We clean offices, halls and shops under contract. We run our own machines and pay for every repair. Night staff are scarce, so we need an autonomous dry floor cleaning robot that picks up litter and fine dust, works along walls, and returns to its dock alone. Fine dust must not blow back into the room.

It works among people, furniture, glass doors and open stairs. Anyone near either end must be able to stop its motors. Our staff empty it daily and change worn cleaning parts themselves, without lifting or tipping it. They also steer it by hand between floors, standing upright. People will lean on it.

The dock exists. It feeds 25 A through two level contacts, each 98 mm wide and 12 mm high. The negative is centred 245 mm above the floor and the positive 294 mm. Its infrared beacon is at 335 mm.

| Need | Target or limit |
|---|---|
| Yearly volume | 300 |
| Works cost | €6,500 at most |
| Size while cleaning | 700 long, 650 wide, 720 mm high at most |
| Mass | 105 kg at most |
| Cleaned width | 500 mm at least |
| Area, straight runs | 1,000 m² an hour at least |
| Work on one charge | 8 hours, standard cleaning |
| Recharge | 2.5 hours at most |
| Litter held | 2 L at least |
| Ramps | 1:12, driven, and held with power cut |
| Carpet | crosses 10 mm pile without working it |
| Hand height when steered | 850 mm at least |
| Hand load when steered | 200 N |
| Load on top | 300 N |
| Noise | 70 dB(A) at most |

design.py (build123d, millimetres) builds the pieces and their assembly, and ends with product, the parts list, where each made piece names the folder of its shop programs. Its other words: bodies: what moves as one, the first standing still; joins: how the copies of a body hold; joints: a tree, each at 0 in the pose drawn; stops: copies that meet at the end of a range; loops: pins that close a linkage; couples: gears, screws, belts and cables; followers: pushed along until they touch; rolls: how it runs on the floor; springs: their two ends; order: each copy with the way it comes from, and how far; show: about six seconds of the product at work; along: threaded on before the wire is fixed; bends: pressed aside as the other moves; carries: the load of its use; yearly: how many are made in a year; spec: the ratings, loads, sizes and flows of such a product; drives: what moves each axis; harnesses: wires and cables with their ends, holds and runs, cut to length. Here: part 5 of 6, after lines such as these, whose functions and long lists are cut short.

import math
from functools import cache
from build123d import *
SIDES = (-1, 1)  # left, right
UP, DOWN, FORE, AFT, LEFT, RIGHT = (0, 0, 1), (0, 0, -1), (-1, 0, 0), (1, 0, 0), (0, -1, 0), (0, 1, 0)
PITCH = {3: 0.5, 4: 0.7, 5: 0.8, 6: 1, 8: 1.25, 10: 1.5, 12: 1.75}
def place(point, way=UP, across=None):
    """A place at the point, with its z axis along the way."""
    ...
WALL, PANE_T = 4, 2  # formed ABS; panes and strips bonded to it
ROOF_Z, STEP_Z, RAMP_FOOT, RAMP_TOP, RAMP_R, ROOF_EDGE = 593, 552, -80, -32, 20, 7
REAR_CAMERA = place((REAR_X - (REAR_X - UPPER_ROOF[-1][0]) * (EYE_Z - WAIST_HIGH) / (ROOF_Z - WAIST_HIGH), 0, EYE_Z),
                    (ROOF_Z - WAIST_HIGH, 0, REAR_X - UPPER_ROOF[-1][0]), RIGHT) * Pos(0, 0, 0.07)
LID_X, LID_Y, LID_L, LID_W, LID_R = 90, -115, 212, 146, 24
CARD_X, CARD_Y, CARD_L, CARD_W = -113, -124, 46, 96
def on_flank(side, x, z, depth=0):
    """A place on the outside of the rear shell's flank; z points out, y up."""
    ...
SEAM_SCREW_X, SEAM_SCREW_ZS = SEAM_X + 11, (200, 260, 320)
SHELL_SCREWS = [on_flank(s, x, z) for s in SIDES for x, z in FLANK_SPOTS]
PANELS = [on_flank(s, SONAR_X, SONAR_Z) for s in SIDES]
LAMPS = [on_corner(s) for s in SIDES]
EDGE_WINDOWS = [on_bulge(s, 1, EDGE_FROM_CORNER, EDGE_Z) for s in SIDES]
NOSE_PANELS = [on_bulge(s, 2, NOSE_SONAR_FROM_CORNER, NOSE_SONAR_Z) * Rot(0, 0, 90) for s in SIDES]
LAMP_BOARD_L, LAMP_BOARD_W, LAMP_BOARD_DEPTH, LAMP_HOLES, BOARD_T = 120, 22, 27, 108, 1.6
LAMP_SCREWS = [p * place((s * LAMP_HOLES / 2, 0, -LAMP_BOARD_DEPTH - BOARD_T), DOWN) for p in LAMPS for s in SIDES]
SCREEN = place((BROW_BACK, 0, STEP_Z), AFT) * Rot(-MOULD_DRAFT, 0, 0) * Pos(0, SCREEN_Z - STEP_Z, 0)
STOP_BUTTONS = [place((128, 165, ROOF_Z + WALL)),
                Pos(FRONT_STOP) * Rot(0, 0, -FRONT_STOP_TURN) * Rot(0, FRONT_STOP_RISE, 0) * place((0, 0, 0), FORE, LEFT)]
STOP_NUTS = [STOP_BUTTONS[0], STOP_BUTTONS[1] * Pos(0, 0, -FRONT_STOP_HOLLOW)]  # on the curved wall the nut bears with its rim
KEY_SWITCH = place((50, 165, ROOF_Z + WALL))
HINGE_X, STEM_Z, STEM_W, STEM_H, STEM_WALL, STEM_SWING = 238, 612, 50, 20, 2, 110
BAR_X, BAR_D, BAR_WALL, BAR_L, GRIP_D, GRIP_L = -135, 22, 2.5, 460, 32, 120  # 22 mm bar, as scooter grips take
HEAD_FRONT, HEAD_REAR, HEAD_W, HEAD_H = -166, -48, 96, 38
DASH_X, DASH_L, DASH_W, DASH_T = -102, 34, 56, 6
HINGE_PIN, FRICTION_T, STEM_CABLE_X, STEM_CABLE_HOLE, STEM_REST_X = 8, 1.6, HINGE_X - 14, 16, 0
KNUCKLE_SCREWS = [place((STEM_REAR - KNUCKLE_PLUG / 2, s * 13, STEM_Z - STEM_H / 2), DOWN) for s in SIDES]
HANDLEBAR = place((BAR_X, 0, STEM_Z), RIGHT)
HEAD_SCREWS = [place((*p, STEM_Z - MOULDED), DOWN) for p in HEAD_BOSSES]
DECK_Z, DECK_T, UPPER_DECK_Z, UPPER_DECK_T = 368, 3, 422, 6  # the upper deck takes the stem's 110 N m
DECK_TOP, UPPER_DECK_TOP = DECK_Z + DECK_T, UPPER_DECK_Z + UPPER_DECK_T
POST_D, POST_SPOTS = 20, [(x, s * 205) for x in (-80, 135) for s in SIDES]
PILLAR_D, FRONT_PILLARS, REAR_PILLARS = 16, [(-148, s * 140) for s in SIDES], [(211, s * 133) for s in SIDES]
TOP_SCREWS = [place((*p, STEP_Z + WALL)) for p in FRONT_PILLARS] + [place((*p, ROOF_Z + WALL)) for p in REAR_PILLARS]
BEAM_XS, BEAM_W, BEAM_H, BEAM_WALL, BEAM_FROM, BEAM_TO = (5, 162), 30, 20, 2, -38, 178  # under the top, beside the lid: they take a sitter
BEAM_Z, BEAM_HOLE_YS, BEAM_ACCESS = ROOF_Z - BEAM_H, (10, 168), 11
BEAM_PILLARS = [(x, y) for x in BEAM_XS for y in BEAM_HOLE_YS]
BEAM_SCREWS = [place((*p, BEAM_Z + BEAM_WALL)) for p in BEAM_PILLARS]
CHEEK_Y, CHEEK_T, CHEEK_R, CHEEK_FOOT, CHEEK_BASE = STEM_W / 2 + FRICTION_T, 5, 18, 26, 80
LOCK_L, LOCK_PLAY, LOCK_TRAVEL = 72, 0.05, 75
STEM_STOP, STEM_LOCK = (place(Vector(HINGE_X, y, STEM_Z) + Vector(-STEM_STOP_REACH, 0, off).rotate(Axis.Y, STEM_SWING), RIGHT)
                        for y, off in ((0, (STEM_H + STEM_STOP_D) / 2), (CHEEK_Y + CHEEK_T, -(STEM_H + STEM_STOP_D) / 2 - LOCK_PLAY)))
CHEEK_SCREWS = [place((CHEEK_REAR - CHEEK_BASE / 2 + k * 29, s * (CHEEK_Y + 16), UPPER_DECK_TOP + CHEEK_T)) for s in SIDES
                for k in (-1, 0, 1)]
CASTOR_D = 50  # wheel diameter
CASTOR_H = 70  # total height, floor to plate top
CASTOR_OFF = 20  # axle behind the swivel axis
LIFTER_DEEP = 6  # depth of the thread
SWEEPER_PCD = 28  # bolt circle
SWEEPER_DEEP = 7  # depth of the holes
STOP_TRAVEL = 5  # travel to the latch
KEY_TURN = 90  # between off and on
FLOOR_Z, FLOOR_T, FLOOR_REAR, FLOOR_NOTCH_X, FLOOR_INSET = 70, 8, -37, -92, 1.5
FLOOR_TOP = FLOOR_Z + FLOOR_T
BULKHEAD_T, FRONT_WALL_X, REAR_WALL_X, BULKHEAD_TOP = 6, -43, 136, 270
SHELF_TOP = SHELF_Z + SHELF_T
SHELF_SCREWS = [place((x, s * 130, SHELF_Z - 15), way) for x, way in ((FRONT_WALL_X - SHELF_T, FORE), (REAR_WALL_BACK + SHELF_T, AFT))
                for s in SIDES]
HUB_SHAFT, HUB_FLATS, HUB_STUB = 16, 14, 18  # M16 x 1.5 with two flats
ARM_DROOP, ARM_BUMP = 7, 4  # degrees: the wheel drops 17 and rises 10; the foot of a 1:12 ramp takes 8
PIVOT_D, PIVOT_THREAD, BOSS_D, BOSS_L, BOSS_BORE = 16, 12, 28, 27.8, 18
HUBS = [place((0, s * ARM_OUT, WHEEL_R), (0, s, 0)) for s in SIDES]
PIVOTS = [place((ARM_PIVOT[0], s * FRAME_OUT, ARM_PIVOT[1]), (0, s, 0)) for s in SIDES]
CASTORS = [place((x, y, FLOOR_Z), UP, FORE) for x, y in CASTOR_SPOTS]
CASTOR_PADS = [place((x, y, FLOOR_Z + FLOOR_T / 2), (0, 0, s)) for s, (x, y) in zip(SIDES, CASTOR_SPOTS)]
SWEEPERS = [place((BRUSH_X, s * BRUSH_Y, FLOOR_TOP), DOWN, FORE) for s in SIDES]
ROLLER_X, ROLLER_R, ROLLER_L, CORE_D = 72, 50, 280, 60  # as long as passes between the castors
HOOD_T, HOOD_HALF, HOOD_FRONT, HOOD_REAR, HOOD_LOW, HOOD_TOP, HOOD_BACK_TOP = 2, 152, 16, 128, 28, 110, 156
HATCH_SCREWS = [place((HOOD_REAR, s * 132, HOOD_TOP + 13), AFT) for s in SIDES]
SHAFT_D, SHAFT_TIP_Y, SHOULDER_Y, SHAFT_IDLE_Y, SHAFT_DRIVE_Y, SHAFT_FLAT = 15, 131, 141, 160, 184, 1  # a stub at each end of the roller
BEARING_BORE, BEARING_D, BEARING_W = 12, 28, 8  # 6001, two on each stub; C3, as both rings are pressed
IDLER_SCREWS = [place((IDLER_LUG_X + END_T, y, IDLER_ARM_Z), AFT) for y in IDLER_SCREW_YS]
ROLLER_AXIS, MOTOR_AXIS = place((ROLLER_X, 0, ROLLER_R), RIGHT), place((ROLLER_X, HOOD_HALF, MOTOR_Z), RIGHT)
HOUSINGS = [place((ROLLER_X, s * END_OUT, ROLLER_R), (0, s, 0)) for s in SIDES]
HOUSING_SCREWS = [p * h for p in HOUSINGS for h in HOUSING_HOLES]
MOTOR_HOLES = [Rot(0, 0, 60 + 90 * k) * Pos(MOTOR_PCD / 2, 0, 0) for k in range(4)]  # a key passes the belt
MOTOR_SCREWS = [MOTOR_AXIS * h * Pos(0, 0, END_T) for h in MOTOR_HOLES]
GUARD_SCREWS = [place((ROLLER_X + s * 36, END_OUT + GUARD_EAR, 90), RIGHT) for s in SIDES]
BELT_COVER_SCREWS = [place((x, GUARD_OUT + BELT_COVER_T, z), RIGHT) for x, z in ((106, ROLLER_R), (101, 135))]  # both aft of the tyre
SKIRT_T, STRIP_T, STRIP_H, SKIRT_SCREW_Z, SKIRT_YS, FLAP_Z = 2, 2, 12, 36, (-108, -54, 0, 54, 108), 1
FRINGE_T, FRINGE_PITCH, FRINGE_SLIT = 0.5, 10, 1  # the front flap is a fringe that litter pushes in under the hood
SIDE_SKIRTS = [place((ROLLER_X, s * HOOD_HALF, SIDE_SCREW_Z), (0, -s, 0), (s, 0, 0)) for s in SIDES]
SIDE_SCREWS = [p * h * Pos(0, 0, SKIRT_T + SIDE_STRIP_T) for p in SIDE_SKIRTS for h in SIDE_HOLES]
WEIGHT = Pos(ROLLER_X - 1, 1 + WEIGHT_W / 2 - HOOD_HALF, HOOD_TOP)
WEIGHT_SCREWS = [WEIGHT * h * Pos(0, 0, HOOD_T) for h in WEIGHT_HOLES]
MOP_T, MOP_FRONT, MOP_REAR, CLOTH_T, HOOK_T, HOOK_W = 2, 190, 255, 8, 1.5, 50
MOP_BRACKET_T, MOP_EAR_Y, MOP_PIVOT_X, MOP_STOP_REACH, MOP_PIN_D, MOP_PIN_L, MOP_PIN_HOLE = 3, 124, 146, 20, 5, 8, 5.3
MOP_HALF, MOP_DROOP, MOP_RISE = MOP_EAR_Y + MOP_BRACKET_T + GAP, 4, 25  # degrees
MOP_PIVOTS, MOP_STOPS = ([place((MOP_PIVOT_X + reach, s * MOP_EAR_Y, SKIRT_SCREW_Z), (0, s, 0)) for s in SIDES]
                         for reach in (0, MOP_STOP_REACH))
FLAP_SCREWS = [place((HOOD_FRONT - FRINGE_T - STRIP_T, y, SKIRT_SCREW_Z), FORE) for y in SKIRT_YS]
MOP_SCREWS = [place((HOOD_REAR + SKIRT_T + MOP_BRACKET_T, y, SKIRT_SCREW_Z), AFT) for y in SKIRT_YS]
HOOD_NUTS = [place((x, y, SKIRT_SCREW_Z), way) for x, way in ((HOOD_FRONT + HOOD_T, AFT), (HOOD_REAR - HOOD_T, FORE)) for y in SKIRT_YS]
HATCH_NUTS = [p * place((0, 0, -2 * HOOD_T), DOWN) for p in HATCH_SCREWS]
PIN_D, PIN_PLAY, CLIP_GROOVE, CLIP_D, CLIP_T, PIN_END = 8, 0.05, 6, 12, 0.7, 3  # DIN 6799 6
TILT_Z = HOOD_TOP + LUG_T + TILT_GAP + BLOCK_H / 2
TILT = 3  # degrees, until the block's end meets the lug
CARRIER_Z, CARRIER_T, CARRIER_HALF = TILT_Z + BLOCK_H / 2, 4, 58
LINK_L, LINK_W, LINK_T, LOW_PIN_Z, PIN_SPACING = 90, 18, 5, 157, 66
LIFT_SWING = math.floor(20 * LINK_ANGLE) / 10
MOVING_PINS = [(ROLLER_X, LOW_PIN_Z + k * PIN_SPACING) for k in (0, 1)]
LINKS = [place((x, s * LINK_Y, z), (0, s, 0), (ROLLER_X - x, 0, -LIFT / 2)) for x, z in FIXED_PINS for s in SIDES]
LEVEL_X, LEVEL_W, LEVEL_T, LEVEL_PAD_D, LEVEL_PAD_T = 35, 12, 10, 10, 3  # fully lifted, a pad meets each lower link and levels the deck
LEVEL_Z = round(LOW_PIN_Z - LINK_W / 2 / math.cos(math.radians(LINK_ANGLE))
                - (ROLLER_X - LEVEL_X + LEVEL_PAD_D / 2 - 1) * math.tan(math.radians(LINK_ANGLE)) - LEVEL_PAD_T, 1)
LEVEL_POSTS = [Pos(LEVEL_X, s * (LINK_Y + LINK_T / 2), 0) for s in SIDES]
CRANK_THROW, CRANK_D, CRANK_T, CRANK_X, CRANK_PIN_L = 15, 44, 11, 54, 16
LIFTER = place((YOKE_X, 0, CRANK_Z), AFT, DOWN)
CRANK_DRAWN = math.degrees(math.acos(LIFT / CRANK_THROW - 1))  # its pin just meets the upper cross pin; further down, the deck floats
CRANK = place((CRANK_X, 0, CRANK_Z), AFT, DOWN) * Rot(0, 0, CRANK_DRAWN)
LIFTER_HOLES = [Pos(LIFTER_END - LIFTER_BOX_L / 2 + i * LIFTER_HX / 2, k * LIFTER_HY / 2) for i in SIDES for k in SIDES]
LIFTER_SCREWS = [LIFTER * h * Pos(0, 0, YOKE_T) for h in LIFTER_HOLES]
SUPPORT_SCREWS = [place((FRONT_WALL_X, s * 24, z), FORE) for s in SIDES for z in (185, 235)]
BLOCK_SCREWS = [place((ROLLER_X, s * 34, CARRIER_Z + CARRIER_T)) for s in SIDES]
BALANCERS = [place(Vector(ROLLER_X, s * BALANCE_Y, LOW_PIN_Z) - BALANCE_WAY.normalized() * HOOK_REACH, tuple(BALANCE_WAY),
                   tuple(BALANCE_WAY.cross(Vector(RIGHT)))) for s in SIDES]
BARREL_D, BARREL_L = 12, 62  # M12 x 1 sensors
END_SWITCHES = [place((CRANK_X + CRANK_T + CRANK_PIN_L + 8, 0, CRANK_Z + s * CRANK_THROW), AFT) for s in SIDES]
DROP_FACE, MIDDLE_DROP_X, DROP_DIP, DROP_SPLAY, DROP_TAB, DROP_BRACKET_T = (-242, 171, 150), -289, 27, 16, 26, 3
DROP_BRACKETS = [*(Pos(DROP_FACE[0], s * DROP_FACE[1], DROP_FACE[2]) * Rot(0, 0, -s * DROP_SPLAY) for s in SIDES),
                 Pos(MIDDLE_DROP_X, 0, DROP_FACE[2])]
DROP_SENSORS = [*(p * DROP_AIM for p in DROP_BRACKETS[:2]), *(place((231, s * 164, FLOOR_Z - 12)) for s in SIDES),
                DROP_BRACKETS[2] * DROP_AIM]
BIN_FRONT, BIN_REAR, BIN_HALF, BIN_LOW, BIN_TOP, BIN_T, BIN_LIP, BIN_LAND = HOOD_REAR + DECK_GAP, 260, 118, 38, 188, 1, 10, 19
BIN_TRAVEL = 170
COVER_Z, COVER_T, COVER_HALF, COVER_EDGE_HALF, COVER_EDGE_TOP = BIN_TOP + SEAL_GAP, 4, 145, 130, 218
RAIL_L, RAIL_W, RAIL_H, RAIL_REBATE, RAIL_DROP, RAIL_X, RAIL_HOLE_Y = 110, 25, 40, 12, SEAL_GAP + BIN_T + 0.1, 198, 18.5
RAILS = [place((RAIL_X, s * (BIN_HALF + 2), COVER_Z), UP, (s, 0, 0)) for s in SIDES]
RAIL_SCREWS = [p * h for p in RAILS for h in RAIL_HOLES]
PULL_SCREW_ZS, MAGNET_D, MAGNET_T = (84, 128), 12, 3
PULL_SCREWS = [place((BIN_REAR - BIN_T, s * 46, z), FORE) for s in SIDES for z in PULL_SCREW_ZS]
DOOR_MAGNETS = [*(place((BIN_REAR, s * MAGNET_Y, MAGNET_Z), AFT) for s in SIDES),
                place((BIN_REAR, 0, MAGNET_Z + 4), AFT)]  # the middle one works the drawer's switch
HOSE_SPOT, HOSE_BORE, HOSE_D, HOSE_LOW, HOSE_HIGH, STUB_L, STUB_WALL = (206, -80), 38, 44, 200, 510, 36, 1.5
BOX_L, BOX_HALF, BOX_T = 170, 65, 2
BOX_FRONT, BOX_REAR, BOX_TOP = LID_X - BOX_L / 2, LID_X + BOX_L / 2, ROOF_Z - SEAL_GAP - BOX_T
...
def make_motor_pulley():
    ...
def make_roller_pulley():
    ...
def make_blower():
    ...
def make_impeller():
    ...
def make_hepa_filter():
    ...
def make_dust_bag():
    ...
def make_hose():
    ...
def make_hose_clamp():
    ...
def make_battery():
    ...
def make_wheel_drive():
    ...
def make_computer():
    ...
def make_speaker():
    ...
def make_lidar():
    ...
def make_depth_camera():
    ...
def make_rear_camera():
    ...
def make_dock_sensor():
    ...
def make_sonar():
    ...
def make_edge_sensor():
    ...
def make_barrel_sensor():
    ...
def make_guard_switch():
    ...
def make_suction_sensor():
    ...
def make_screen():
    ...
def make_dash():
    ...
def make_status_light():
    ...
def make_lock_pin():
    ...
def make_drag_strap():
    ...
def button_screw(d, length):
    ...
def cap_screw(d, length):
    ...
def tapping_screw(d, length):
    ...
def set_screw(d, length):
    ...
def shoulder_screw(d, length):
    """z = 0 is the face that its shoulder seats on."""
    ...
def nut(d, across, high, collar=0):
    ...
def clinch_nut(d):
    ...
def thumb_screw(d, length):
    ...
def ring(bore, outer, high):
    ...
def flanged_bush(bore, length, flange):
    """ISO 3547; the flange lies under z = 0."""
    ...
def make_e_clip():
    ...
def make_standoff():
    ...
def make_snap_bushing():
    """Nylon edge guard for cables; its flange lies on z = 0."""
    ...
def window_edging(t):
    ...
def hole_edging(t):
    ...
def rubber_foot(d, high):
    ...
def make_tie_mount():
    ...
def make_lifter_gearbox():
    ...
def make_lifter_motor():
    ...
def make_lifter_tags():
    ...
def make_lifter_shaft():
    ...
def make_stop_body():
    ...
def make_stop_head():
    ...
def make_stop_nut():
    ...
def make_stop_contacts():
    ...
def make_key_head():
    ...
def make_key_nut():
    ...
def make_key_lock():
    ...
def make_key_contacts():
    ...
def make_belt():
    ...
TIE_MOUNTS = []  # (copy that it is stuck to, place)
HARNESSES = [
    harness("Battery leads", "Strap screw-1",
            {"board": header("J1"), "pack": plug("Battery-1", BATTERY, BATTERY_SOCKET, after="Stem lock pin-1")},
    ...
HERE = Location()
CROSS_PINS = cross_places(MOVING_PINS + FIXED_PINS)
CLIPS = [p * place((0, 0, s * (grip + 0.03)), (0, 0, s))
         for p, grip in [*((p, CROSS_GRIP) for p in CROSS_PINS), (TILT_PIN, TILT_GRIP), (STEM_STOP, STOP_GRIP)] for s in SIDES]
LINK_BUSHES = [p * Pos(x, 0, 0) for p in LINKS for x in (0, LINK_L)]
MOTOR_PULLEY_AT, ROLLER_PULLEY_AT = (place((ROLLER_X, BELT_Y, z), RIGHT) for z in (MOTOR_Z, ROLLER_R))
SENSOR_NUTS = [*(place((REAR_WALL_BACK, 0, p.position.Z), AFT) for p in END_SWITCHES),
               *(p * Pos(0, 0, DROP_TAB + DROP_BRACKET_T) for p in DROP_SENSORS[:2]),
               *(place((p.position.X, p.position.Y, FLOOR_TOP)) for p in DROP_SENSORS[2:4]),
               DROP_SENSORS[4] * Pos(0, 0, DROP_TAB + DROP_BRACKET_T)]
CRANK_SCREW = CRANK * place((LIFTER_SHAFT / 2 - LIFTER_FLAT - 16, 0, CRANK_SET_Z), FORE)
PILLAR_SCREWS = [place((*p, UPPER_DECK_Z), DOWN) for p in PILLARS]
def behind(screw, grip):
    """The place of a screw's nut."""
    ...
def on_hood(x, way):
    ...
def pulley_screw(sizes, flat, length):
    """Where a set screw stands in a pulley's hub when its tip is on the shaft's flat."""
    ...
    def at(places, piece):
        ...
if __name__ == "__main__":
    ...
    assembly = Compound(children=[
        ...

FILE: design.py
        *at(IDLER_SCREWS + HATCH_SCREWS, thumb_screw(6, 12)),  # Thumb screw
        *at(HATCH_NUTS, clinch_nut(6)),  # Hatch nut
        *at(LEVEL_POSTS, make_level_post()),  # Level post
        *at([p * place((0, 0, LEVEL_Z), DOWN) for p in LEVEL_POSTS], rubber_foot(LEVEL_PAD_D, LEVEL_PAD_T)),  # Level pad
        HERE * make_drive_plate(),  # Drive plate-1
        HERE * make_tilt_lug(),  # Tilt lug-1
        WEIGHT * make_counterweight(),  # Counterweight-1
        *at(WEIGHT_SCREWS, button_screw(6, 12)),  # Weight screw
        ROLLER_AXIS * make_roller_core(),  # Roller core-1
        ROLLER_AXIS * make_roller_pile(),  # Roller pile-1
        STUBS[0] * make_idler_stub(),  # Idler stub-1
        STUBS[1] * make_drive_stub(),  # Drive stub-1
        *at([p * DRIVE_PIN * Pos(0, 0, -DRIVE_PIN_L / 2) for p in STUBS], ring(2.4, DRIVE_PIN_D, DRIVE_PIN_L)),  # Drive pin
        *at(HOUSINGS, make_bearing_housing()),  # Bearing housing
        *at(ROLLER_BEARINGS, ring(17.2, BEARING_D, BEARING_W)),  # Roller bearing outer
        *at(ROLLER_BEARINGS, ring(BEARING_BORE, 17.1, BEARING_W)),  # Roller bearing inner
        *at(HOUSING_SCREWS, button_screw(4, 8)),  # Housing screw
        MOTOR_AXIS * make_roller_motor(),  # Roller motor-1
        MOTOR_AXIS * make_roller_motor_shaft(),  # Roller motor shaft-1
        *at(MOTOR_SCREWS, button_screw(4, 10)),  # Roller motor screw
        MOTOR_PULLEY_AT * make_motor_pulley(),  # Motor pulley-1
        MOTOR_PULLEY_AT * pulley_screw(MOTOR_PULLEY, 0.5, 5) * set_screw(4, 5),  # Motor pulley screw-1
        ROLLER_PULLEY_AT * make_roller_pulley(),  # Roller pulley-1
        ROLLER_PULLEY_AT * pulley_screw(ROLLER_PULLEY, SHAFT_FLAT, 10) * set_screw(5, 10),  # Roller pulley screw-1
        MOTOR_PULLEY_AT * Rot(0, 0, 90) * make_belt(),  # Belt-1
        HERE * make_belt_guard(),  # Belt guard-1
        *at(GUARD_SCREWS, button_screw(4, 8)),  # Guard screw
        HERE * make_belt_cover(),  # Belt cover-1
        *at(BELT_COVER_SCREWS, cap_screw(4, 35)),  # Belt cover screw
        *at(SIDE_SKIRTS, make_side_skirt()),  # Side skirt
        *at([p * Pos(0, 0, SKIRT_T) for p in SIDE_SKIRTS], make_side_strip()),  # Side strip
        *at(SIDE_SCREWS, button_screw(4, 8)),  # Skirt screw
        on_hood(HOOD_FRONT, FORE) * make_front_flap(),  # Front flap-1
        on_hood(HOOD_REAR, AFT) * make_rear_flap(),  # Rear flap-1
        on_hood(HOOD_FRONT - FRINGE_T, FORE) * make_clamp_strip(),  # Clamp strip-1
        HERE * make_mop_bracket(),  # Mop bracket-1
        *at(MOP_PIVOTS + MOP_STOPS, ring(0, MOP_PIN_D, MOP_PIN_L)),  # Mop pin
        *at(FLAP_SCREWS, button_screw(4, 8)),  # Flap screw
        *at(MOP_SCREWS, button_screw(4, 10)),  # Mop screw
        *at(HOOD_NUTS, clinch_nut(4)),  # Hood nut
        HERE * make_mop_carrier(),  # Mop carrier-1
        Pos((MOP_FRONT + MOP_REAR) / 2, 0, CLOTH_T) * make_hook_tape(),  # Hook tape-1
        Pos((MOP_FRONT + MOP_REAR) / 2, 0, 0) * make_mop_cloth(),  # Mop cloth-1

        HERE * make_lift_support(),  # Lift support-1
        HERE * make_motor_yoke(),  # Motor yoke-1
        *at(SUPPORT_SCREWS, button_screw(6, 16)),  # Support screw
        *at([behind(p, BULKHEAD_T + CARRIER_T) for p in SUPPORT_SCREWS], clinch_nut(6)),  # Support nut
        LIFTER * make_lifter_gearbox(),  # Lift gearbox-1
        LIFTER * make_lifter_motor(),  # Lift motor-1
        LIFTER * make_lifter_tags(),  # Lift motor tags-1
        LIFTER * Rot(0, 0, 180 + CRANK_DRAWN) * make_lifter_shaft(),  # Lift motor shaft-1
        *at(LIFTER_SCREWS, button_screw(4, 8)),  # Lift motor screw
        CRANK * make_crank(),  # Crank-1
        CRANK_SCREW * set_screw(5, 16),  # Crank set screw-1
        CRANK * Pos(CRANK_THROW, 0, CRANK_T) * shoulder_screw(PIN_D, CRANK_PIN_L),  # Crank pin-1
        *at(LINKS, make_link()),  # Link
        *at(LINK_BUSHES, flanged_bush(PIN_D, 5.5, 15)),  # Link bush
        *at(CROSS_PINS, make_cross_pin()),  # Cross pin
        TILT_PIN * make_tilt_pin(),  # Tilt pin-1
        *at(CLIPS, make_e_clip()),  # E-clip
        HERE * make_carrier(),  # Carrier-1
        Pos(ROLLER_X, 0, TILT_Z) * make_pivot_block(),  # Pivot block-1
        *at(BLOCK_SCREWS, button_screw(6, 20)),  # Block screw
        *at(BALANCERS, make_balance_spring()),  # Balance spring
        *at(END_SWITCHES, make_barrel_sensor()),  # Lift end sensor
        *at(DROP_SENSORS, make_barrel_sensor()),  # Drop sensor
        *at(SENSOR_NUTS, nut(BARREL_D, 18, 6)),  # Sensor nut

        place((BIN_FRONT, 0, 0), FORE, LEFT) * make_deck_seal(),  # Deck seal-1
        place((0, 0, COVER_Z), DOWN) * make_cover_seal(),  # Cover seal-1
        *at(RAILS, make_bin_rail()),  # Bin rail
        *at(RAIL_SCREWS, cap_screw(4, 45)),  # Rail screw
        HERE * make_bin_trough(),  # Bin trough-1
        HERE * make_bin_front(),  # Bin front-1
        HERE * make_bin_back(),  # Bin back-1
        HERE * make_bin_chute(),  # Bin chute-1
        HERE * make_bin_sieve(),  # Bin sieve-1
        SWITCH_SPACER * make_switch_spacer(),  # Switch spacer-1
        *at(GUARD_SWITCHES, make_guard_switch()),  # Guard switch
        SUCTION_SENSOR * make_suction_sensor(),  # Suction sensor-1
        HERE * make_door_pull(),  # Door pull-1
        HERE * make_door(),  # Door-1
        *at(DOOR_MAGNETS, ring(0, MAGNET_D, MAGNET_T)),  # Door magnet
        *at(PULL_SCREWS, tapping_screw(3.9, 13)),  # Pull screw
        Pos(*HOSE_SPOT, HOSE_LOW) * make_hose(),  # Suction hose-1
        *at([Pos(*HOSE_SPOT, z) * Rot(0, 0, 90) for z in (HOSE_LOW + 8, HOSE_HIGH - 17)], make_hose_clamp()),  # Hose clamp
        HERE * make_elbow(),  # Elbow-1
        *at(ELBOW_SCREWS, button_screw(4, 8)),  # Elbow screw
        *at([behind(p, ELBOW_FLANGE + BOX_T) for p in ELBOW_SCREWS], clinch_nut(4)),  # Elbow nut
        HERE * make_filter_box(),  # Filter box-1
        HERE * make_box_front(),  # Box front-1

        *at([Pos(0, LID_Y + s * (BOX_HALF - BOX_T / 2), 0) for s in SIDES], make_box_side()),  # Box side
        *at([Pos(HEPA_X + HEPA_T, LID_Y + s * (BOX_HALF - BOX_T - GUIDE_T / 2), HEPA_LOW + 10) for s in SIDES], make_filter_guide()),  # Filter guide
        *at(BOX_SCREWS, button_screw(5, 8)),  # Box screw
        HERE * make_dust_bag(),  # Dust bag-1
        Pos(LID_X, LID_Y, BOX_TOP) * make_box_rim(),  # Box rim-1
        place((BOX_FRONT + BOX_T, LID_Y, HEPA_LOW), AFT) * make_filter_seal(),  # Filter seal-1
        Pos(HEPA_X, LID_Y, HEPA_LOW) * make_hepa_filter(),  # HEPA filter-1
        BLOWER * make_blower_gasket(),  # Blower gasket-1
        BLOWER * make_blower(),  # Blower-1
        BLOWER * make_impeller(),  # Impeller-1
        *at(BLOWER_SCREWS, button_screw(4, 10)),  # Blower screw
        *at([behind(p, BLOWER_EAR + BLOWER_GASKET + BOX_T) for p in BLOWER_SCREWS], clinch_nut(4)),  # Blower nut
        *at([Pos(OUTLET.X, OUTLET.Y, UPPER_DECK_TOP + k * SILENCER_T) for k in range(2)], make_silencer_ring()),  # Silencer ring

        Pos(BATTERY_X, 0, FLOOR_TOP) * make_battery_mat(),  # Battery mat-1
        BATTERY * make_battery(),  # Battery-1
        HERE * make_battery_strap(),  # Battery strap-1
        place((STRAP_X, 0, BATTERY_TOP + STRAP_GAP), DOWN) * make_strap_pad(),  # Strap pad-1
        *at(BATTERY_STOPS, make_battery_stop()),  # Battery stop
        *at(STRAP_SCREWS, button_screw(6, 12)),  # Strap screw
        HERE * make_shelf(),  # Shelf-1
        *at(SHELF_SCREWS, button_screw(5, 10)),  # Shelf screw
        *at(BOND_SCREWS, button_screw(4, 8)),  # Bond screw
        HERE * make_drag_strap(),  # Drag strap-1
        DRAG_SCREW * button_screw(4, 8),  # Drag strap screw-1
        *at(BUSHINGS, make_snap_bushing()),  # Snap bushing
        *at(STANDOFFS, make_standoff()),  # Standoff
        Pos(BOARD_X, BOARD_Y, SHELF_TOP + STANDOFF_L) * make_power_board(),  # Power board-1
        *at([p * Pos(0, 0, STANDOFF_L + BOARD_T) for p in STANDOFFS], button_screw(3, 6)),  # Board screw
        DRIVE * make_wheel_drive(),  # Wheel drive-1
        *at(DRIVE_SCREWS, button_screw(4, 8)),  # Wheel drive screw
        HERE * make_mid_deck(),  # Mid deck-1
        LIDAR * make_lidar(),  # Lidar-1
        *at(LIDAR_SCREWS, button_screw(3, 8)),  # Lidar screw
        HERE * make_camera_hanger(),  # Camera hanger-1
        *at(CAMERAS, make_depth_camera()),  # Depth camera
        *at(CAMERA_SCREWS, button_screw(3, 6)),  # Camera screw
        HERE * make_dock_hanger(),  # Dock hanger-1
        HERE * make_dock_plate(),  # Dock plate-1
        *at(DOCK_PLATE_SCREWS, button_screw(4, 12)),  # Dock plate screw
        DOCK_SENSOR * make_dock_sensor(),  # Dock sensor-1
        *at(DOCK_SENSOR_SCREWS, button_screw(4, 16)),  # Dock sensor screw
        *at(CONTACTS, make_charge_contact()),  # Charge contact
        *at(SLEEVES, make_contact_sleeve()),  # Contact sleeve
        *at([p * Pos(0, 0, DOCK_PLATE_T) for p in SLEEVES], ring(SLEEVE_D + 0.3, SLEEVE_HEAD_D, SLEEVE_L - DOCK_PLATE_T)),  # Sleeve washer
        *at(CONTACT_WASHERS, ring(5.3, 10, WAVE_T)),  # Contact washer
        *at(CONTACT_SCREWS, button_screw(5, 20)),  # Contact screw
        *at([Pos(*p, DECK_TOP) for p in POST_SPOTS], make_waist_post()),  # Waist post
        HERE * make_upper_deck(),  # Upper deck-1
        Pos(0, 0, DECK_Z) * window_edging(DECK_T),  # Mid window edging-1
        Pos(0, 0, DECK_Z) * hole_edging(DECK_T),  # Mid hole edging-1
        Pos(0, 0, UPPER_DECK_Z) * window_edging(UPPER_DECK_T),  # Window edging-1
        Pos(0, 0, UPPER_DECK_Z) * hole_edging(UPPER_DECK_T),  # Hole edging-1
        *at([Pos(*p, UPPER_DECK_TOP) for p in POST_SPOTS], cap_screw(6, 70)),  # Post screw
        *at([Pos(*p, UPPER_DECK_TOP) for p in FRONT_PILLARS], make_front_pillar()),  # Front pillar
        *at([Pos(*p, UPPER_DECK_TOP) for p in REAR_PILLARS], make_rear_pillar()),  # Rear pillar
        *at([Pos(*p, UPPER_DECK_TOP) for p in BEAM_PILLARS], make_beam_pillar()),  # Beam pillar
        *at([Pos(x, 0, BEAM_Z) for x in BEAM_XS], make_roof_beam()),  # Roof beam
        *at(BEAM_SCREWS, button_screw(5, 10)),  # Beam screw
        *at(PILLAR_SCREWS, button_screw(5, 16)),  # Pillar screw
        COMPUTER * make_computer(),  # Computer-1
        *at(COMPUTER_SCREWS, button_screw(4, 8)),  # Computer screw
        SPEAKER * make_speaker(),  # Speaker-1
        *at(SPEAKER_SCREWS, button_screw(4, 8)),  # Speaker screw
        *at([p for _, p in TIE_MOUNTS], make_tie_mount()),  # Tie mount

        HERE * make_front_shell(),  # Front shell-1
        *at([on_flank(s, SEAM_SCREW_X, SEAM_SCREW_ZS[1], WALL) * Rot(0, 0, 90 + 90 * s) for s in SIDES], make_seam_strip()),  # Seam strip
        *at(EDGE_WINDOWS, make_edge_window()),  # Edge window
        *at(EDGE_SENSORS, make_edge_sensor()),  # Edge sensor
        HERE * make_rear_shell(),  # Rear shell-1
        *at(SHELL_SCREWS, button_screw(4, 12)),  # Shell screw
        *at(PANELS + NOSE_PANELS, make_sonar_panel()),  # Sonar panel
        *at(PANELS + NOSE_PANELS, make_sonar()),  # Ultrasonic sensor
        *at(LAMPS, make_tail_light()),  # Tail light
        *at([p * Pos(0, 0, -LAMP_BOARD_DEPTH - BOARD_T) for p in LAMPS], make_lamp_board()),  # Lamp board
        *at(LAMP_SCREWS, tapping_screw(2.9, 9.5)),  # Lamp screw
        HERE * make_waist_cover(),  # Waist cover-1
        HERE * make_upper_shell(),  # Upper shell-1
        REAR_CAMERA * make_rear_camera(),  # Rear camera-1
        HERE * make_brow(),  # Brow-1
        SCREEN * make_screen(),  # Screen-1
        HERE * make_top_cover(),  # Top cover-1
        *at(TOP_SCREWS, button_screw(5, 20)),  # Top screw
        Pos(CARD_X, CARD_Y, STEP_Z + WALL) * make_card_pad(),  # Card pad-1
        Pos(LID_X, LID_Y, ROOF_Z) * make_lid(),  # Lid-1
        place((LID_X, LID_Y, ROOF_Z), DOWN) * make_lid_seal(),  # Lid seal-1
        *at(LID_MAGNETS, ring(0, MAGNET_D, MAGNET_T)),  # Lid magnet
        *at(STOP_BUTTONS, make_stop_body()),  # Stop button body
        *at(STOP_BUTTONS, make_stop_head()),  # Stop button head
        *at(STOP_NUTS, make_stop_nut()),  # Stop button nut
        *at(STOP_BUTTONS, make_stop_contacts()),  # Stop button contacts
        KEY_SWITCH * make_key_head(),  # Key switch head-1
        KEY_SWITCH * make_key_nut(),  # Key switch nut-1
        KEY_SWITCH * make_key_lock(),  # Key switch lock-1
        KEY_SWITCH * make_key_contacts(),  # Key switch contacts-1

        HERE * make_left_cheek(),  # Left cheek-1
        HERE * make_right_cheek(),  # Right cheek-1
        STEM_STOP * make_stem_stop_pin(),  # Stem stop pin-1
        STEM_LOCK * make_lock_pin(),  # Stem lock pin-1
        *at(CHEEK_SCREWS, button_screw(6, 10)),  # Cheek screw
        *at([place((HINGE_X, s * STEM_W / 2, STEM_Z), (0, s, 0)) for s in SIDES], ring(8.4, 16, FRICTION_T)),  # Friction washer
        place((HINGE_X, -CHEEK_Y - CHEEK_T, STEM_Z), LEFT) * cap_screw(HINGE_PIN, 75),  # Hinge bolt-1
        place((HINGE_X, CHEEK_Y + CHEEK_T, STEM_Z), RIGHT) * nut(HINGE_PIN, 13, 6.8, 2.4),  # Hinge nut-1
        Pos(HINGE_X, 0, STEM_Z) * make_knuckle(),  # Knuckle-1
        HERE * make_stem(),  # Stem-1
        *at(KNUCKLE_SCREWS, button_screw(5, 16)),  # Knuckle screw
        Pos(0, 0, STEM_Z) * make_head_top(),  # Head top-1
        place((0, 0, STEM_Z), DOWN) * make_head_bottom(),  # Head bottom-1
        *at(HEAD_SCREWS, tapping_screw(3.9, 13)),  # Head screw
        Pos(DASH_X, 0, STEM_Z + HEAD_H / 2) * make_dash(),  # Dash-1
        Pos(DASH_X, 0, STEM_Z + HEAD_H / 2) * make_status_light(),  # Status light-1
        HANDLEBAR * make_handlebar(),  # Handlebar-1
        *at([place((BAR_X, s * (BAR_L / 2 + 5 - GRIP_L), STEM_Z), (0, s, 0)) for s in SIDES], make_grip()),  # Grip
        Pos(STEM_REST_X, 0, STEM_Z - STEM_H / 2) * rubber_foot(12, STEM_Z - STEM_H / 2 - ROOF_Z - WALL),  # Stem rest-1
    ])


# ---------------------------------------------------------------- product
STEEL, STAINLESS, FREE_STEEL, ALUMINIUM = "mild steel S235", "stainless steel 304", "stainless steel 303", "aluminium 6061-T6"
WHITE, GREY, BLACK = "#eef0f4 plastic", "#77787d plastic", "black paint"


def made(material, finish, *names):
    return {name: {"folder": name.lower().replace(" ", "_"), "material": material, "finish": finish} for name in names}


def standard(size, *names, **more):
    return {name: {"bought": size, **more} for name in names}


def unit(sold_as, material, finish, grams, threads=(), **more):
    return {"bought": sold_as, "material": material, "finish": finish, "grams": grams, **({"threads": threads} if threads else {}), **more}


def thread(places, d, depth, male=False, pitch=None):
    """Threads of a bought unit, down from each place."""
    return [{"male": male, "d": d, "pitch": pitch or PITCH[d], "from": p.position, "to": (p * Pos(0, 0, -depth)).position} for p in places]


def each(name, count, first=1):
    """Copies of a piece; count may be the list of their places."""
    return [f"{name}-{first + k}" for k in range(count if isinstance(count, int) else len(count))]


def nth(k, *names):
    return [f"{name}-{k}" for name in names]


def put(copies, way=None, travel=40, **more):
    return {"put": [copies] if isinstance(copies, str) else copies, **({"from": way, "travel": travel} if way else {}), **more}


def group(name, *steps):
    return {"group": name, "steps": list(steps)}


def out_of(where):
    return tuple(Plane(where).z_dir)


def drive_in(name, places, travel=25, first=1):
    """Steps that put copies along their own axes, one step for each direction."""
    ways = {}
    for copy, where in zip(each(name, places, first), places):
        ways.setdefault(tuple(round(v, 5) + 0.0 for v in out_of(where)), []).append(copy)
    return [put(copies, way, travel) for way, copies in ways.items()]


def hinge(name, on, moves, where, axis=None, **more):
    return {"name": name, "type": "hinge", "on": on, "moves": moves, "at": where.position, "axis": axis or out_of(where), **more}


def joined(how, first, *others):
    return [[first, other, how] for other in others]


HANDS = [(1, -1, "left"), (2, 1, "right")]  # copy number, side, word
HUB_MOTOR = ("servo hub motor 5.5 inch, 24 V 150 W, 8 N m rated, 18 N m peak, with encoder, spring-applied 4 N m holding brake, "
             "bearings and PU tyre")
DASH_UNIT = "handlebar control pad with two buttons and a status LED, 12 V, CAN"
CASTOR = "swivel castor, top plate 54 x 54, 50 x 20 rubber, offset 20, 40 kg"
BRUSH_MOTOR = "planetary gear motor 36 mm, 24 V, 110 rpm, 1.5 N m"
LIFT_MOTOR = "worm gear motor 24 V 10 rpm, 3.5 N m, 58 x 40, shaft 8 mm"
ROLLER_MOTOR = "brushless motor 57 mm with built-in driver, 24 V 100 W, 2500 rpm, 0.38 N m"
ROLLER_BEARING = "deep groove ball bearing 6001 sealed, C3 clearance, 12 x 28 x 8, 5.1 kN"
BLOWER_UNIT = "brushless blower motor 100 mm with built-in driver, 24 V 80 W, 15000 rpm"
SIDE_BRUSH, ROLLER = "side brush 210 mm, nylon bristles, snap-on 10 mm hexagon", "microfibre roller brush 100 x 280, six rows in a V"
STOP_BUTTON = "emergency stop button 22 mm, 30 mm head, twist release, 2 NC, set for a 4 mm panel"
KEY_UNIT = "panel key switch 22 mm, 2 positions, maintained, 1 NO, set for a 4 mm panel"


def pulley_thread(sizes):
    return thread([pulley_screw(sizes, 0, (sizes[2] - sizes[1]) / 2)], sizes[4], (sizes[2] - sizes[1]) / 2)


PIECES = {
    **made(STEEL, BLACK, "Floor plate", "Left frame", "Right frame", "Front bulkhead", "Rear bulkhead", "Castor pad", "Left flank bracket",
           "Right flank bracket", "Bin cover", "Hose stub", "Spring lug",
           "Left swing arm", "Right swing arm", "Arm boss", "Hood", "Hood back", "Idler plate", "Idler lug", "Drive plate", "Tilt lug",
           "Level post", "Bumper rail", "Sensor bracket", "Battery stop", "Camera hanger", "Dock hanger", "Mid deck", "Upper deck", "Waist post"),
    **made(STEEL, "zinc steel", "Lift support", "Motor yoke", "Link", "Carrier", "Clamp strip", "Shelf", "Battery strap",
           "Mop bracket", "Spring cap", "Side strip", "Counterweight"),
    **made(STEEL, "#77787d paint", "Left cheek", "Right cheek", "Filter box", "Box front", "Box side", "Box rim", "Filter guide"),
    **made(STAINLESS, "stainless steel", "Bin trough", "Bin front", "Bin back", "Bin chute", "Bin sieve", "Mop carrier", "Belt cover"),
    **made(FREE_STEEL, "stainless steel", "Cross pin", "Tilt pin", "Idler stub", "Drive stub", "Crank"),
    **made("alloy steel 42CrMo4", "zinc steel", "Stem stop pin"),
    **made(ALUMINIUM, "aluminium", "Bearing housing", "Brush spindle", "Front pillar", "Rear pillar", "Beam pillar", "Roof beam"),
    **made(ALUMINIUM, "#eef0f4 paint", "Stem", "Knuckle"),
    **made(ALUMINIUM, BLACK, "Handlebar"),
    **made("acetal (POM)", "black plastic", "Spring seat", "Bin rail", "Dock plate", "Pivot block"),
    **made("brass C360", "nickel", "Charge contact", "Contact sleeve"),
    **made("spring steel", "blackened steel", "Wheel spring", "Balance spring"),
    **made("ABS", WHITE, "Front shell", "Rear shell", "Upper shell", "Door", "Sonar panel", "Seam strip", "Brow", "Head top",
           "Head bottom"),
    **made("ABS", GREY, "Top cover"),
    **made("ABS", "#8e8f94 plastic", "Lid"),
    **made("ABS", "#c9cbdc plastic", "Card pad"),
    **made("ABS", "#2c2e34 plastic", "Waist cover"),
    **made("acrylic", "black plastic", "Edge window", "Switch spacer"),
    **made("ABS", "black plastic", "Door pull", "Belt guard"),
    **made("PA12", "black plastic", "Elbow"),
    **made("PC", "#a8e6ff plastic", "Tail light"),
    **made("rubber EPDM", "black rubber", "Front flap", "Rear flap", "Side skirt", "Flank pad", "Seam pad", "Battery mat", "Strap pad",
           "Blower gasket"),
    **made("foam", "dark grey foam", "Silencer ring"),
    **made("felt", "black felt", "Mop cloth"),
    **made("FR4", "green", "Power board", "Lamp board"),

    **standard("ISO7380 M3x6", "Board screw", "Camera screw"),
    **standard("ISO7380 M3x8", "Lidar screw"),
    **standard("ISO7380 M4x8", "Housing screw", "Guard screw", "Flap screw", "Lift motor screw", "Wheel drive screw", "Computer screw",
               "Speaker screw", "Elbow screw", "Skirt screw", "Bond screw", "Drag strap screw"),
    **standard("ISO7380 M4x10", "Roller motor screw", "Mop screw", "Blower screw"),
    **standard("ISO7380 M4x12", "Dock plate screw"),
    **standard("ISO7380 M4x12", "Shell screw", finish="stainless steel"),
    **standard("ISO7380 M4x16", "Dock sensor screw"),
    **standard("ISO7380 M5x8", "Box screw"),
    **standard("ISO7380 M5x10", "Shelf screw", "Beam screw"),
    **standard("ISO7380 M5x16", "Pillar screw", "Knuckle screw"),
    **standard("ISO7380 M5x20", "Contact screw"),
    **standard("ISO7380 M5x20", "Top screw", finish="stainless steel"),
    **standard("ISO7380 M6x10", "Castor screw", "Cheek screw"),
    **standard("ISO7380 M6x12", "Strap screw", "Weight screw"),
    **standard("ISO7380 M6x16", "Support screw"),
    **standard("ISO7380 M6x20", "Block screw"),
    **standard("ISO4762 M3x14", "Brush motor screw"),
    **standard("ISO4762 M4x35", "Belt cover screw"),
    **standard("ISO4762 M4x45", "Rail screw"),
    **standard("ISO4762 M6x70", "Post screw"),
    **standard("ISO4017 M8x45", "Preload screw"),
    **standard("ISO4762 M8x75", "Hinge bolt"),
    **standard("ISO4026 M4x5", "Motor pulley screw"),
    **standard("ISO4026 M4x6", "Spindle set screw"),
    **standard("ISO4026 M5x10", "Roller pulley screw"),
    **standard("ISO4026 M5x16", "Crank set screw"),
    **standard("TAPPING 2.9x9.5", "Lamp screw"),
    **standard("TAPPING 3.9x13", "Pull screw", "Head screw"),
    **standard("CLINCH M4", "Hood nut", "Elbow nut", "Blower nut"),
    **standard("CLINCH M6", "Support nut", "Hatch nut"),
    **standard("ISO4035 M12", "Arm pivot nut"),
    **standard("ISO4035 M12x1", "Sensor nut"),
    **standard("ISO4035 M16x1.5", "Hub nut"),
    **standard("ISO7040 M8", "Hinge nut"),
    **standard("NYLON M8", "Friction washer"),
    **standard("DIN6799 6", "E-clip"),
    **standard("MAGNET 12x3", "Door magnet", "Lid magnet"),
    **standard("DIN137 M5", "Contact washer"),
    **standard("ISO2338 5x8", "Mop pin"),
    **standard("FOOT 10x3", "Level pad"),
    **standard("FOOT 12x5", "Stem rest"),

    "Arm pivot screw": unit("shoulder screw ISO 7379 16 x 30, M12", "steel", "black steel", 98, thread([HERE], PIVOT_THREAD, 18, True)),
    "Thumb screw": unit("knurled thumb screw M6 x 12, low, head 24 x 5, with a nylon locking patch", "steel", "zinc steel", 20,
                        thread([HERE], 6, 12, True)),
    "Sleeve washer": unit("wave spring washer 10.3 x 14 x 0.25, 2.2 high when free", "stainless steel", "stainless steel", 0.2),
    "Stem lock pin": unit("ball lock pin 8 x 65, hardened stainless, button head", "stainless steel", "stainless steel", 50),
    "Arm stop screw": unit("shoulder screw ISO 7379 8 x 10, M6", "steel", "black steel", 11, thread([HERE], 6, 11, True)),
    "Crank pin": unit("shoulder screw ISO 7379 8 x 16, M6", "steel", "black steel", 13, thread([HERE], 6, 11, True)),
    "Arm bush": unit("flanged composite bush 16 x 18 x 12", "bronze", "bronze", 7),
    "Link bush": unit("flanged composite bush 8 x 10 x 5.5", "bronze", "bronze", 2),
    "Roller bearing outer": unit(ROLLER_BEARING, "steel", "steel", 15),
    "Roller bearing inner": unit(ROLLER_BEARING, "steel", "steel", 7),
    "Drive pin": unit("spring pin ISO 8752 4 x 28", "spring steel", "black steel", 2),
    "Standoff": unit("hexagon standoff M3 x 8, male and female", "brass", "brass", 2,
                     thread([HERE], 3, 6, True) + thread([Pos(0, 0, STANDOFF_L)], 3, 6)),
    "Snap bushing": unit("nylon snap bushing for a 30 mm hole", "PA6", "black plastic", 2, flexible=True),
    "Window edging": unit("self-adhesive rubber edge channel for 6 mm plate, 476 long", "rubber", "black rubber", 11),
    "Hole edging": unit("self-adhesive rubber edge channel for 6 mm plate, 126 long", "rubber", "black rubber", 3),
    "Mid window edging": unit("self-adhesive rubber edge channel for 3 mm plate, 476 long", "rubber", "black rubber", 9),
    "Mid hole edging": unit("self-adhesive rubber edge channel for 3 mm plate, 126 long", "rubber", "black rubber", 2),
    "Deck seal": unit("self-adhesive EPDM V-lip profile 10 x 12, slip-coated, 530 long", "rubber EPDM", "black rubber", 18),
    **{name: unit(f"self-adhesive EPDM V-lip profile 6 x 4, slip-coated, {length} long", "rubber EPDM", "black rubber", grams)
       for name, length, grams in (("Cover seal", 720, 5), ("Lid seal", 570, 4), ("Filter seal", 480, 4))},
    "Drag strap": unit("antistatic drag strap of conductive rubber 16 x 2, 115 long, with an eyelet", "rubber", "black rubber", 5),
    "Hook tape": unit("self-adhesive hook tape 50 x 240", "PA6", "black plastic", 6),
    "Tie mount": unit("self-adhesive cable tie mount 19 x 19", "PA6", "white plastic", 0.8),
    "Castor plate": unit(CASTOR, "zinc steel", "zinc steel", 86),
    "Castor fork": unit(CASTOR, "zinc steel", "black steel", 93),
    "Castor wheel": unit(CASTOR, "rubber", "dark grey rubber", 33),
    "Hub stator": unit(HUB_MOTOR, "steel", "steel", 1000, thread([HERE], HUB_SHAFT, HUB_STUB, True, 1.5)),
    "Hub brake": unit(HUB_MOTOR, "steel", "black steel", 380),
    "Hub bearing": unit(HUB_MOTOR, "steel", "steel", 40),
    "Hub rotor": unit(HUB_MOTOR, "aluminium", BLACK, 1100),
    "Tyre": unit(HUB_MOTOR, "rubber", "black rubber", 230),
    "Brush gearbox": unit(BRUSH_MOTOR, "steel", "steel", 182,
                          thread([Rot(0, 0, 45 + 90 * k) * Pos(SWEEPER_PCD / 2, 0, 0) for k in range(4)], 3, SWEEPER_DEEP)),
    "Brush motor": unit(BRUSH_MOTOR, "zinc steel", "zinc steel", 215),
    "Brush motor shaft": unit(BRUSH_MOTOR, "steel C45", "steel", 11),
    "Side brush disc": unit(SIDE_BRUSH, "PP", "black plastic", 70),
    "Side brush bristles": unit(SIDE_BRUSH, "nylon bristles", "black plastic", 45),
    "Roller core": unit(ROLLER, "PP", "black plastic", 240),
    "Roller pile": unit(ROLLER, "felt", "#4a5f86 felt", 180),
    "Roller motor": unit(ROLLER_MOTOR, "aluminium", BLACK, 900, thread(MOTOR_HOLES, 4, 8)),
    "Roller motor shaft": unit(ROLLER_MOTOR, "steel", "steel", 40),
    "Motor pulley": unit("short-hub motor pulley, T5 pitch, 16 teeth, bore 8", "aluminium", "aluminium", 18, pulley_thread(MOTOR_PULLEY)),
    "Roller pulley": unit("short-hub roller pulley without flanges, T5 pitch, 30 teeth, bore 12", "aluminium", "aluminium", 80,
                          pulley_thread(ROLLER_PULLEY)),
    "Belt": unit("timing belt T5, 10 wide, endless, 330 long, 66 teeth", "rubber", "black rubber", 8, flexible=True),
    "Lift gearbox": unit(LIFT_MOTOR, "zinc alloy", "zinc alloy", 230, thread(LIFTER_HOLES, 4, LIFTER_DEEP)),
    "Lift motor": unit(LIFT_MOTOR, "nickel steel", "nickel", 160),
    "Lift motor tags": unit(LIFT_MOTOR, "brass", "brass", 0.2),
    "Lift motor shaft": unit(LIFT_MOTOR, "steel", "steel", 19),
    "Lift end sensor": unit("inductive proximity sensor M12, 4 mm, 12 V, NPN", "brass", "nickel", 30,
                            thread([Pos(0, 0, BARREL_L)], BARREL_D, BARREL_L, True, 1)),
    "Drop sensor": unit("infrared time-of-flight sensor M12, settable to 500 mm, 12 V, NPN", "brass", "nickel", 30,
                        thread([Pos(0, 0, BARREL_L)], BARREL_D, BARREL_L, True, 1)),
    "Bumper strip": unit("self-adhesive hollow safety edge 15 x 25 with an 8.2 kohm end resistor, preformed, 700 long", "rubber",
                         "black rubber", 130),
    "Suction hose": unit("PU suction hose, bore 38, 310 long", "TPU", "dark grey rubber", 135),
    "Hose clamp": unit("worm drive hose clip 32-50, 9 wide", "stainless steel", "stainless steel", 20),
    "Dust bag": unit("fleece dust bag 1.8 L with collar", "fabric", "white fabric", 30),
    "HEPA filter": unit("HEPA H13 filter cassette 123 x 158 x 30 with a pull loop", "PP", "white plastic", 130),
    "Blower": unit(BLOWER_UNIT, "PA6-GF30", "black plastic", 480),
    "Impeller": unit(BLOWER_UNIT, "aluminium", "aluminium", 60),
    "Battery": unit("LiFePO4 battery pack 25.6 V 50 Ah in a steel case, with BMS protection, coulomb counter on CAN, thermistor, 30 A fuse "
                    "and a sunk SB50 socket", "steel", "#27406b paint", 13000),
    "Wheel drive": unit("dual hub servo drive 24 V, 2 x 15 A, CANopen, with a dynamic brake and two holding brake outputs", "aluminium",
                        BLACK, 450),
    "Computer": unit("fanless navigation computer 12 V 20 W with IMU, CAN, Wi-Fi and 4G", "aluminium", "dark grey paint", 1200),
    "Speaker": unit("boxed loudspeaker 44 mm, 8 ohm, 3 W", "ABS", "black plastic", 45),
    "Lidar": unit("enclosed 2D lidar 76 mm, 30 m, USB 5 V 2 W", "PC", "black plastic", 190, thread(LIDAR_HOLES, 3, 6)),
    "Depth camera": unit("depth camera 90 x 25 x 25, USB 5 V 2 W", "aluminium", BLACK, 75, thread(CAMERA_HOLES, 3, 5)),
    "Rear camera": unit("panel camera, USB 5 V 1 W", "ABS", "black plastic", 25),
    "Dock sensor": unit("infrared docking sensor 10 to 30 V", "ABS", "#303238 plastic", 50, thread(DOCK_SENSOR_HOLES, 4, 8)),
    "Ultrasonic sensor": unit("ultrasonic range sensor with two transducers, 12 V", "ABS", "#b4b6bc plastic", 35),
    "Edge sensor": unit("infrared time-of-flight edge sensor 12 V", "ABS", "black plastic", 20),
    "Guard switch": unit("self-adhesive reed switch 23 x 14 x 6, 1 NO, 30 V 0.5 A", "PA6", "black plastic", 5),
    "Suction sensor": unit("air pressure sensor 0 to -5 kPa, 12 V, open-collector PWM, with an adhesive gasket", "PA6", "black plastic", 10),
    "Screen": unit("7.84 inch bar touch screen 1280 x 400, cover glass 226 x 76 with adhesive rim, USB-C 5 V 3 W", "glass", "black plastic", 220),
    "Dash": unit(DASH_UNIT, "PC", "#c5d2f5 plastic", 20),
    "Status light": unit(DASH_UNIT, "PC", "#2f55ff plastic", 0.2),
    "Grip": unit("handlebar grip 22 x 120", "rubber", "#2a2c30 rubber", 55),
    "Stop button body": unit(STOP_BUTTON, "pa6", "#d8d8d4 plastic", 14, thread([Pos(0, 0, -0.5)], 22, 12.5, True, 1.5)),
    "Stop button head": unit(STOP_BUTTON, "pa6", "red plastic", 9),
    "Stop button nut": unit(STOP_BUTTON, "pa6", "grey plastic", 4, thread([Pos(0, 0, -WALL)], 22, 6, False, 1.5)),
    "Stop button contacts": unit(STOP_BUTTON, "pa6", "grey plastic", 28),
    "Key switch head": unit(KEY_UNIT, "pa6", "chrome", 12, thread([Pos(0, 0, -2)], 22, 14, True, 1.5)),
    "Key switch nut": unit(KEY_UNIT, "pa6", "grey plastic", 2.5, thread([Pos(0, 0, -WALL)], 22, 4.8, False, 1.5)),
    "Key switch lock": unit(KEY_UNIT, "zinc alloy", "black plastic", 24),
    "Key switch contacts": unit(KEY_UNIT, "pa6", "grey plastic", 20),
}
for plate, sensors, t in (("Sensor bracket", [DROP_BRACKETS[0].inverse() * SENSOR_NUTS[2]], DROP_BRACKET_T),
                          ("Rear bulkhead", SENSOR_NUTS[:2], BULKHEAD_T),
                          ("Castor pad", [CASTOR_PADS[1].inverse() * SENSOR_NUTS[5]], FLOOR_T)):
    PIECES[plate]["threads"] = thread(sensors, BARREL_D, t, pitch=1)

LINK_NAMES = ["lower left link", "lower right link", "upper left link", "upper right link"]
CASTOR_NAMES = ["left castor", "right castor", "front castor"]

BODIES = {
    "frame": ["Floor plate-1"],
    **{f"{word} arm": [f"{word.title()} swing arm-1", *nth(k, "Arm boss", "Hub stator", "Hub brake", "Hub nut"), *each("Arm bush", 2, 2 * k - 1),
                       *each("Hub bearing", 2, 2 * k - 1), f"Spring seat-{k}"] for k, _, word in HANDS},
    **{f"{word} wheel": nth(k, "Hub rotor", "Tyre") for k, _, word in HANDS},
    **{f"{word} brush": nth(k, "Brush motor shaft", "Brush spindle", "Spindle set screw", "Side brush disc", "Side brush bristles")
       for k, _, word in HANDS},
    **{f"{name} {part}": [f"Castor {part}-{k}"] for k, name in enumerate(CASTOR_NAMES, 1) for part in ("fork", "wheel")},
    **{name: [f"Link-{k}", *each("Link bush", 2, 2 * k - 1)] for k, name in enumerate(LINK_NAMES, 1)},
    "crank": nth(1, "Lift motor shaft", "Crank", "Crank set screw", "Crank pin"),
    "carrier": ["Carrier-1", "Pivot block-1", *each("Block screw", BLOCK_SCREWS), *each("Cross pin", MOVING_PINS), *each("E-clip", 4)],
    "deck": [*nth(1, "Hood", "Hood back", "Idler plate", "Idler lug", "Drive plate", "Tilt lug", "Tilt pin", "Roller motor", "Belt",
                  "Belt guard", "Belt cover", "Counterweight", "Front flap", "Rear flap", "Clamp strip", "Mop bracket", "Bond screw"),
             *each("Belt cover screw", BELT_COVER_SCREWS), *each("Weight screw", WEIGHT_SCREWS), *each("Side skirt", 2),
             *each("Side strip", 2), *each("Skirt screw", SIDE_SCREWS),
             *each("Bearing housing", 2), *each("Roller bearing outer", ROLLER_BEARINGS), *each("Thumb screw", 4), *each("Hatch nut", 2),
             *each("Housing screw", HOUSING_SCREWS), *each("Roller motor screw", MOTOR_SCREWS), *each("Guard screw", GUARD_SCREWS),
             *each("Flap screw", FLAP_SCREWS), *each("Mop screw", MOP_SCREWS), *each("Hood nut", HOOD_NUTS), *each("Mop pin", 4),
             *each("Level post", 2), *each("Level pad", 2), *each("E-clip", 2, 9)],
    "mop": nth(1, "Mop carrier", "Hook tape"),
    "cloth": ["Mop cloth-1"],
    "roller": [*nth(1, "Drive stub", "Idler stub", "Roller core", "Roller pile", "Roller pulley", "Roller pulley screw"),
               *each("Drive pin", 2), *each("Roller bearing inner", ROLLER_BEARINGS)],
    "roller rotor": nth(1, "Roller motor shaft", "Motor pulley", "Motor pulley screw"),
    "impeller": ["Impeller-1"],
    "bin": [*nth(1, "Bin trough", "Bin front", "Bin back", "Bin chute", "Bin sieve", "Deck seal", "Door pull", "Door"),
            *each("Door magnet", DOOR_MAGNETS), *each("Pull screw", PULL_SCREWS)],
    "lid": [*nth(1, "Lid", "Lid seal"), *each("Lid magnet", LID_MAGNETS)],
    "stem": [*nth(1, "Knuckle", "Stem", "Head top", "Head bottom", "Dash", "Status light", "Handlebar", "Stem rest"), *each("Grip", 2),
             *each("Knuckle screw", 2), *each("Head screw", HEAD_SCREWS)],
    "stem lock": ["Stem lock pin-1"],
    "rear stop": ["Stop button head-1"],
    "front stop": ["Stop button head-2"],
    "key": ["Key switch lock-1"],
}

JOINTS = [
    *(hinge(f"{word} suspension", "frame", f"{word} arm", PIVOTS[k - 1], LEFT, range=[-ARM_DROOP, ARM_BUMP], holds_by="load")
      for k, _, word in HANDS),  # the spring keeps the wheel on the floor
    *(hinge(f"{word} wheel", f"{word} arm", f"{word} wheel", HUBS[k - 1], LEFT) for k, _, word in HANDS),
    *(hinge(f"{word} brush", "frame", f"{word} brush", SWEEPERS[k - 1], (0, 0, s)) for k, s, word in HANDS),  # both sweep inward
    *(hinge(f"{name} swivel", "frame", f"{name} fork", p) for name, p in zip(CASTOR_NAMES, CASTORS)),
    *(hinge(f"{name} wheel", f"{name} fork", f"{name} wheel", p * Pos(-CASTOR_OFF, 0, CASTOR_D / 2 - CASTOR_H), LEFT)
      for name, p in zip(CASTOR_NAMES, CASTORS)),
    hinge("lift crank", "frame", "crank", CRANK, range=[-round(CRANK_DRAWN), 180 - round(CRANK_DRAWN)]),
    hinge("deck lift", "frame", LINK_NAMES[0], LINKS[0], LEFT, range=[0, LIFT_SWING]),
    *(hinge(name, "frame", name, p, LEFT) for name, p in zip(LINK_NAMES[1:], LINKS[1:])),
    hinge("carrier", LINK_NAMES[0], "carrier", LINKS[0] * Pos(LINK_L, 0, 0), LEFT),
    hinge("deck tilt", "carrier", "deck", TILT_PIN, range=[-TILT, TILT], holds_by="load", after={"deck lift": LIFT_SWING / 2}),
    hinge("mop", "deck", "mop", MOP_PIVOTS[0], range=[-MOP_DROOP, MOP_RISE], holds_by="load", after={"bin": BIN_TRAVEL, "deck lift": LIFT_SWING}),
    {"name": "cloth", "type": "slide", "on": "mop", "moves": "cloth", "at": [MOP_REAR, 0, CLOTH_T], "axis": AFT, "range": [0, 80],
     "loose": True},  # it sticks to the hook tape, and peels off for washing
    hinge("roller", "deck", "roller", ROLLER_AXIS),
    hinge("roller rotor", "deck", "roller rotor", MOTOR_AXIS),
    hinge("blower", "frame", "impeller", BLOWER),
    hinge("stem", "frame", "stem", place((HINGE_X, 0, STEM_Z), RIGHT), range=[0, STEM_SWING], holds_by=["Friction washer-1", "Knuckle-1"],
          after={"stem lock": LOCK_TRAVEL}),
    {"name": "stem lock", "type": "slide", "on": "frame", "moves": "stem lock", "at": STEM_LOCK.position, "axis": RIGHT,
     "range": [0, LOCK_TRAVEL], "comes_out": True},
    hinge("key", "frame", "key", KEY_SWITCH, range=[-KEY_TURN, 0]),
    {"name": "bin", "type": "slide", "on": "frame", "moves": "bin", "at": [RAIL_X, 0, BIN_TOP], "axis": AFT, "range": [0, BIN_TRAVEL],
     "comes_out": True},
    {"name": "lid", "type": "slide", "on": "frame", "moves": "lid", "at": [LID_X, LID_Y, ROOF_Z], "axis": UP, "range": [0, 60],
     "loose": True},
    *({"name": name, "type": "slide", "on": "frame", "moves": name, "at": p.position, "axis": -Plane(p).z_dir, "range": [0, STOP_TRAVEL]}
      for name, p in zip(("rear stop", "front stop"), STOP_BUTTONS)),
]

STUB_NAMES = nth(1, "Idler stub", "Drive stub")
CLINCHED = {"Hood": each("Hood nut", SKIRT_YS), "Hood back": each("Hood nut", SKIRT_YS, len(SKIRT_YS) + 1),
            "Lift support": each("Support nut", SUPPORT_SCREWS),
            "Filter box": each("Elbow nut", ELBOW_SCREWS), "Box front": each("Blower nut", BLOWER_SCREWS)}

# Every screw and nut in metal gets medium thread locker, except the thumb screws and those that carry current.
JOINS = [
    # MIG fillet welds
    *joined("weld", "Floor plate-1", "Front bulkhead-1", "Left frame-1", "Right frame-1", "Battery stop-1", "Bumper rail-1",
            *each("Sensor bracket", DROP_BRACKETS)),
    ["Front bulkhead-1", "Battery stop-2", "weld"],
    *(j for k, _, word in HANDS
      for j in joined("weld", f"{word.title()} frame-1", "Front bulkhead-1", "Rear bulkhead-1", f"Castor pad-{k}",
                      f"{word.title()} flank bracket-1", f"Spring lug-{k}")),
    *joined("weld", "Rear bulkhead-1", "Castor pad-1", "Castor pad-2", "Bin cover-1"),
    *([f"{word.title()} swing arm-1", f"Arm boss-{k}", "weld"] for k, _, word in HANDS),
    ["Lift support-1", "Motor yoke-1", "weld"],
    *joined("weld", "Mid deck-1", "Camera hanger-1", "Dock hanger-1"),
    # TIG seams
    ["Bin cover-1", "Hose stub-1", "weld"],
    ["Stem-1", "Handlebar-1", "weld"],
    *joined("weld", "Hood-1", "Idler lug-1", "Drive plate-1", "Tilt lug-1", *each("Level post", 2)),
    *joined("weld", "Bin trough-1", "Bin front-1", "Bin back-1", "Bin chute-1", "Bin sieve-1"),
    *joined("weld", "Bin sieve-1", "Bin front-1", "Bin back-1"),
    *(j for k in (1, 2) for j in joined("weld", f"Box side-{k}", "Filter box-1", "Box front-1", f"Filter guide-{k}")),
    ["Filter box-1", "Box front-1", "weld"],
    *joined("weld", "Box rim-1", "Filter box-1", "Box front-1", *each("Box side", 2)),

    # bushes, pins and clinch nuts bring their own oversize and are drawn at their nominal size
    *(j for k in (1, 2) for j in joined("press", f"Arm boss-{k}", *each("Arm bush", 2, 2 * k - 1))),
    *(j for k in (1, 2, 3, 4) for j in joined("press", f"Link-{k}", *each("Link bush", 2, 2 * k - 1))),
    *(j for k in (1, 2) for j in joined("press", f"Bearing housing-{k}", *each("Roller bearing outer", 2, 2 * k - 1))),
    *(j for k, stub in enumerate(STUB_NAMES, 1)
      for j in joined("press", stub, f"Drive pin-{k}", *each("Roller bearing inner", 2, 2 * k - 1))),
    *(j for sheet, nuts in CLINCHED.items() for j in joined("press", f"{sheet}-1", *nuts)),
    *joined("press", "Hood-1", *each("Hatch nut", 2)),
    *joined("press", "Mop bracket-1", *each("Mop pin", 4)),
    *joined("press", "Handlebar-1", *each("Grip", 2)),
    *joined("press", "Suction hose-1", "Hose stub-1", "Elbow-1"),  # pushed on; the clips make it tight
    ["Dust bag-1", "Elbow-1", "press"],
    ["HEPA filter-1", "Filter box-1", "rests"],
    *joined("snap", "Shelf-1", *each("Snap bushing", BUSHINGS)),
    *([*nth(k, "Side brush disc", "Brush spindle"), "snap"] for k in (1, 2)),
    ["Key switch contacts-1", "Key switch head-1", "snap"],
    *([*nth(k, "Stop button contacts", "Stop button body"), "snap"] for k in (1, 2)),
    *joined("clamp", "Suction hose-1", *each("Hose clamp", 2)),

    # solvent cement, structural adhesive or adhesive backing
    ["Floor plate-1", "Battery mat-1", "glue"],
    ["Bumper rail-1", "Bumper strip-1", "glue"],
    *(j for k, _, word in HANDS for j in joined("glue", f"{word.title()} flank bracket-1", *nth(k, "Flank pad", "Seam pad"))),
    ["Battery strap-1", "Strap pad-1", "glue"],
    ["Box front-1", "Filter seal-1", "glue"],
    ["Bin front-1", "Deck seal-1", "glue"],
    *([*nth(k, "Level post", "Level pad"), "glue"] for k in (1, 2)),
    ["Bin cover-1", "Cover seal-1", "glue"],
    ["Mop carrier-1", "Hook tape-1", "glue"],
    *joined("glue", "Door pull-1", "Door-1", *each("Door magnet", DOOR_MAGNETS)),
    *joined("glue", "Silencer ring-1", "Upper deck-1", "Silencer ring-2"),
    *joined("glue", "Front shell-1", *each("Seam strip", 2), *each("Edge window", 2), *each("Sonar panel", 2, 3)),
    *joined("glue", "Rear shell-1", *each("Tail light", 2), *each("Sonar panel", 2)),
    *([*nth(k, "Edge window", "Edge sensor"), "glue"] for k in (1, 2)),
    *([*nth(k, "Sonar panel", "Ultrasonic sensor"), "glue"] for k in (1, 2, 3, 4)),
    *joined("glue", "Switch spacer-1", "Bin cover-1", "Guard switch-1"),
    *joined("glue", "Box front-1", "Guard switch-2", "Suction sensor-1"),
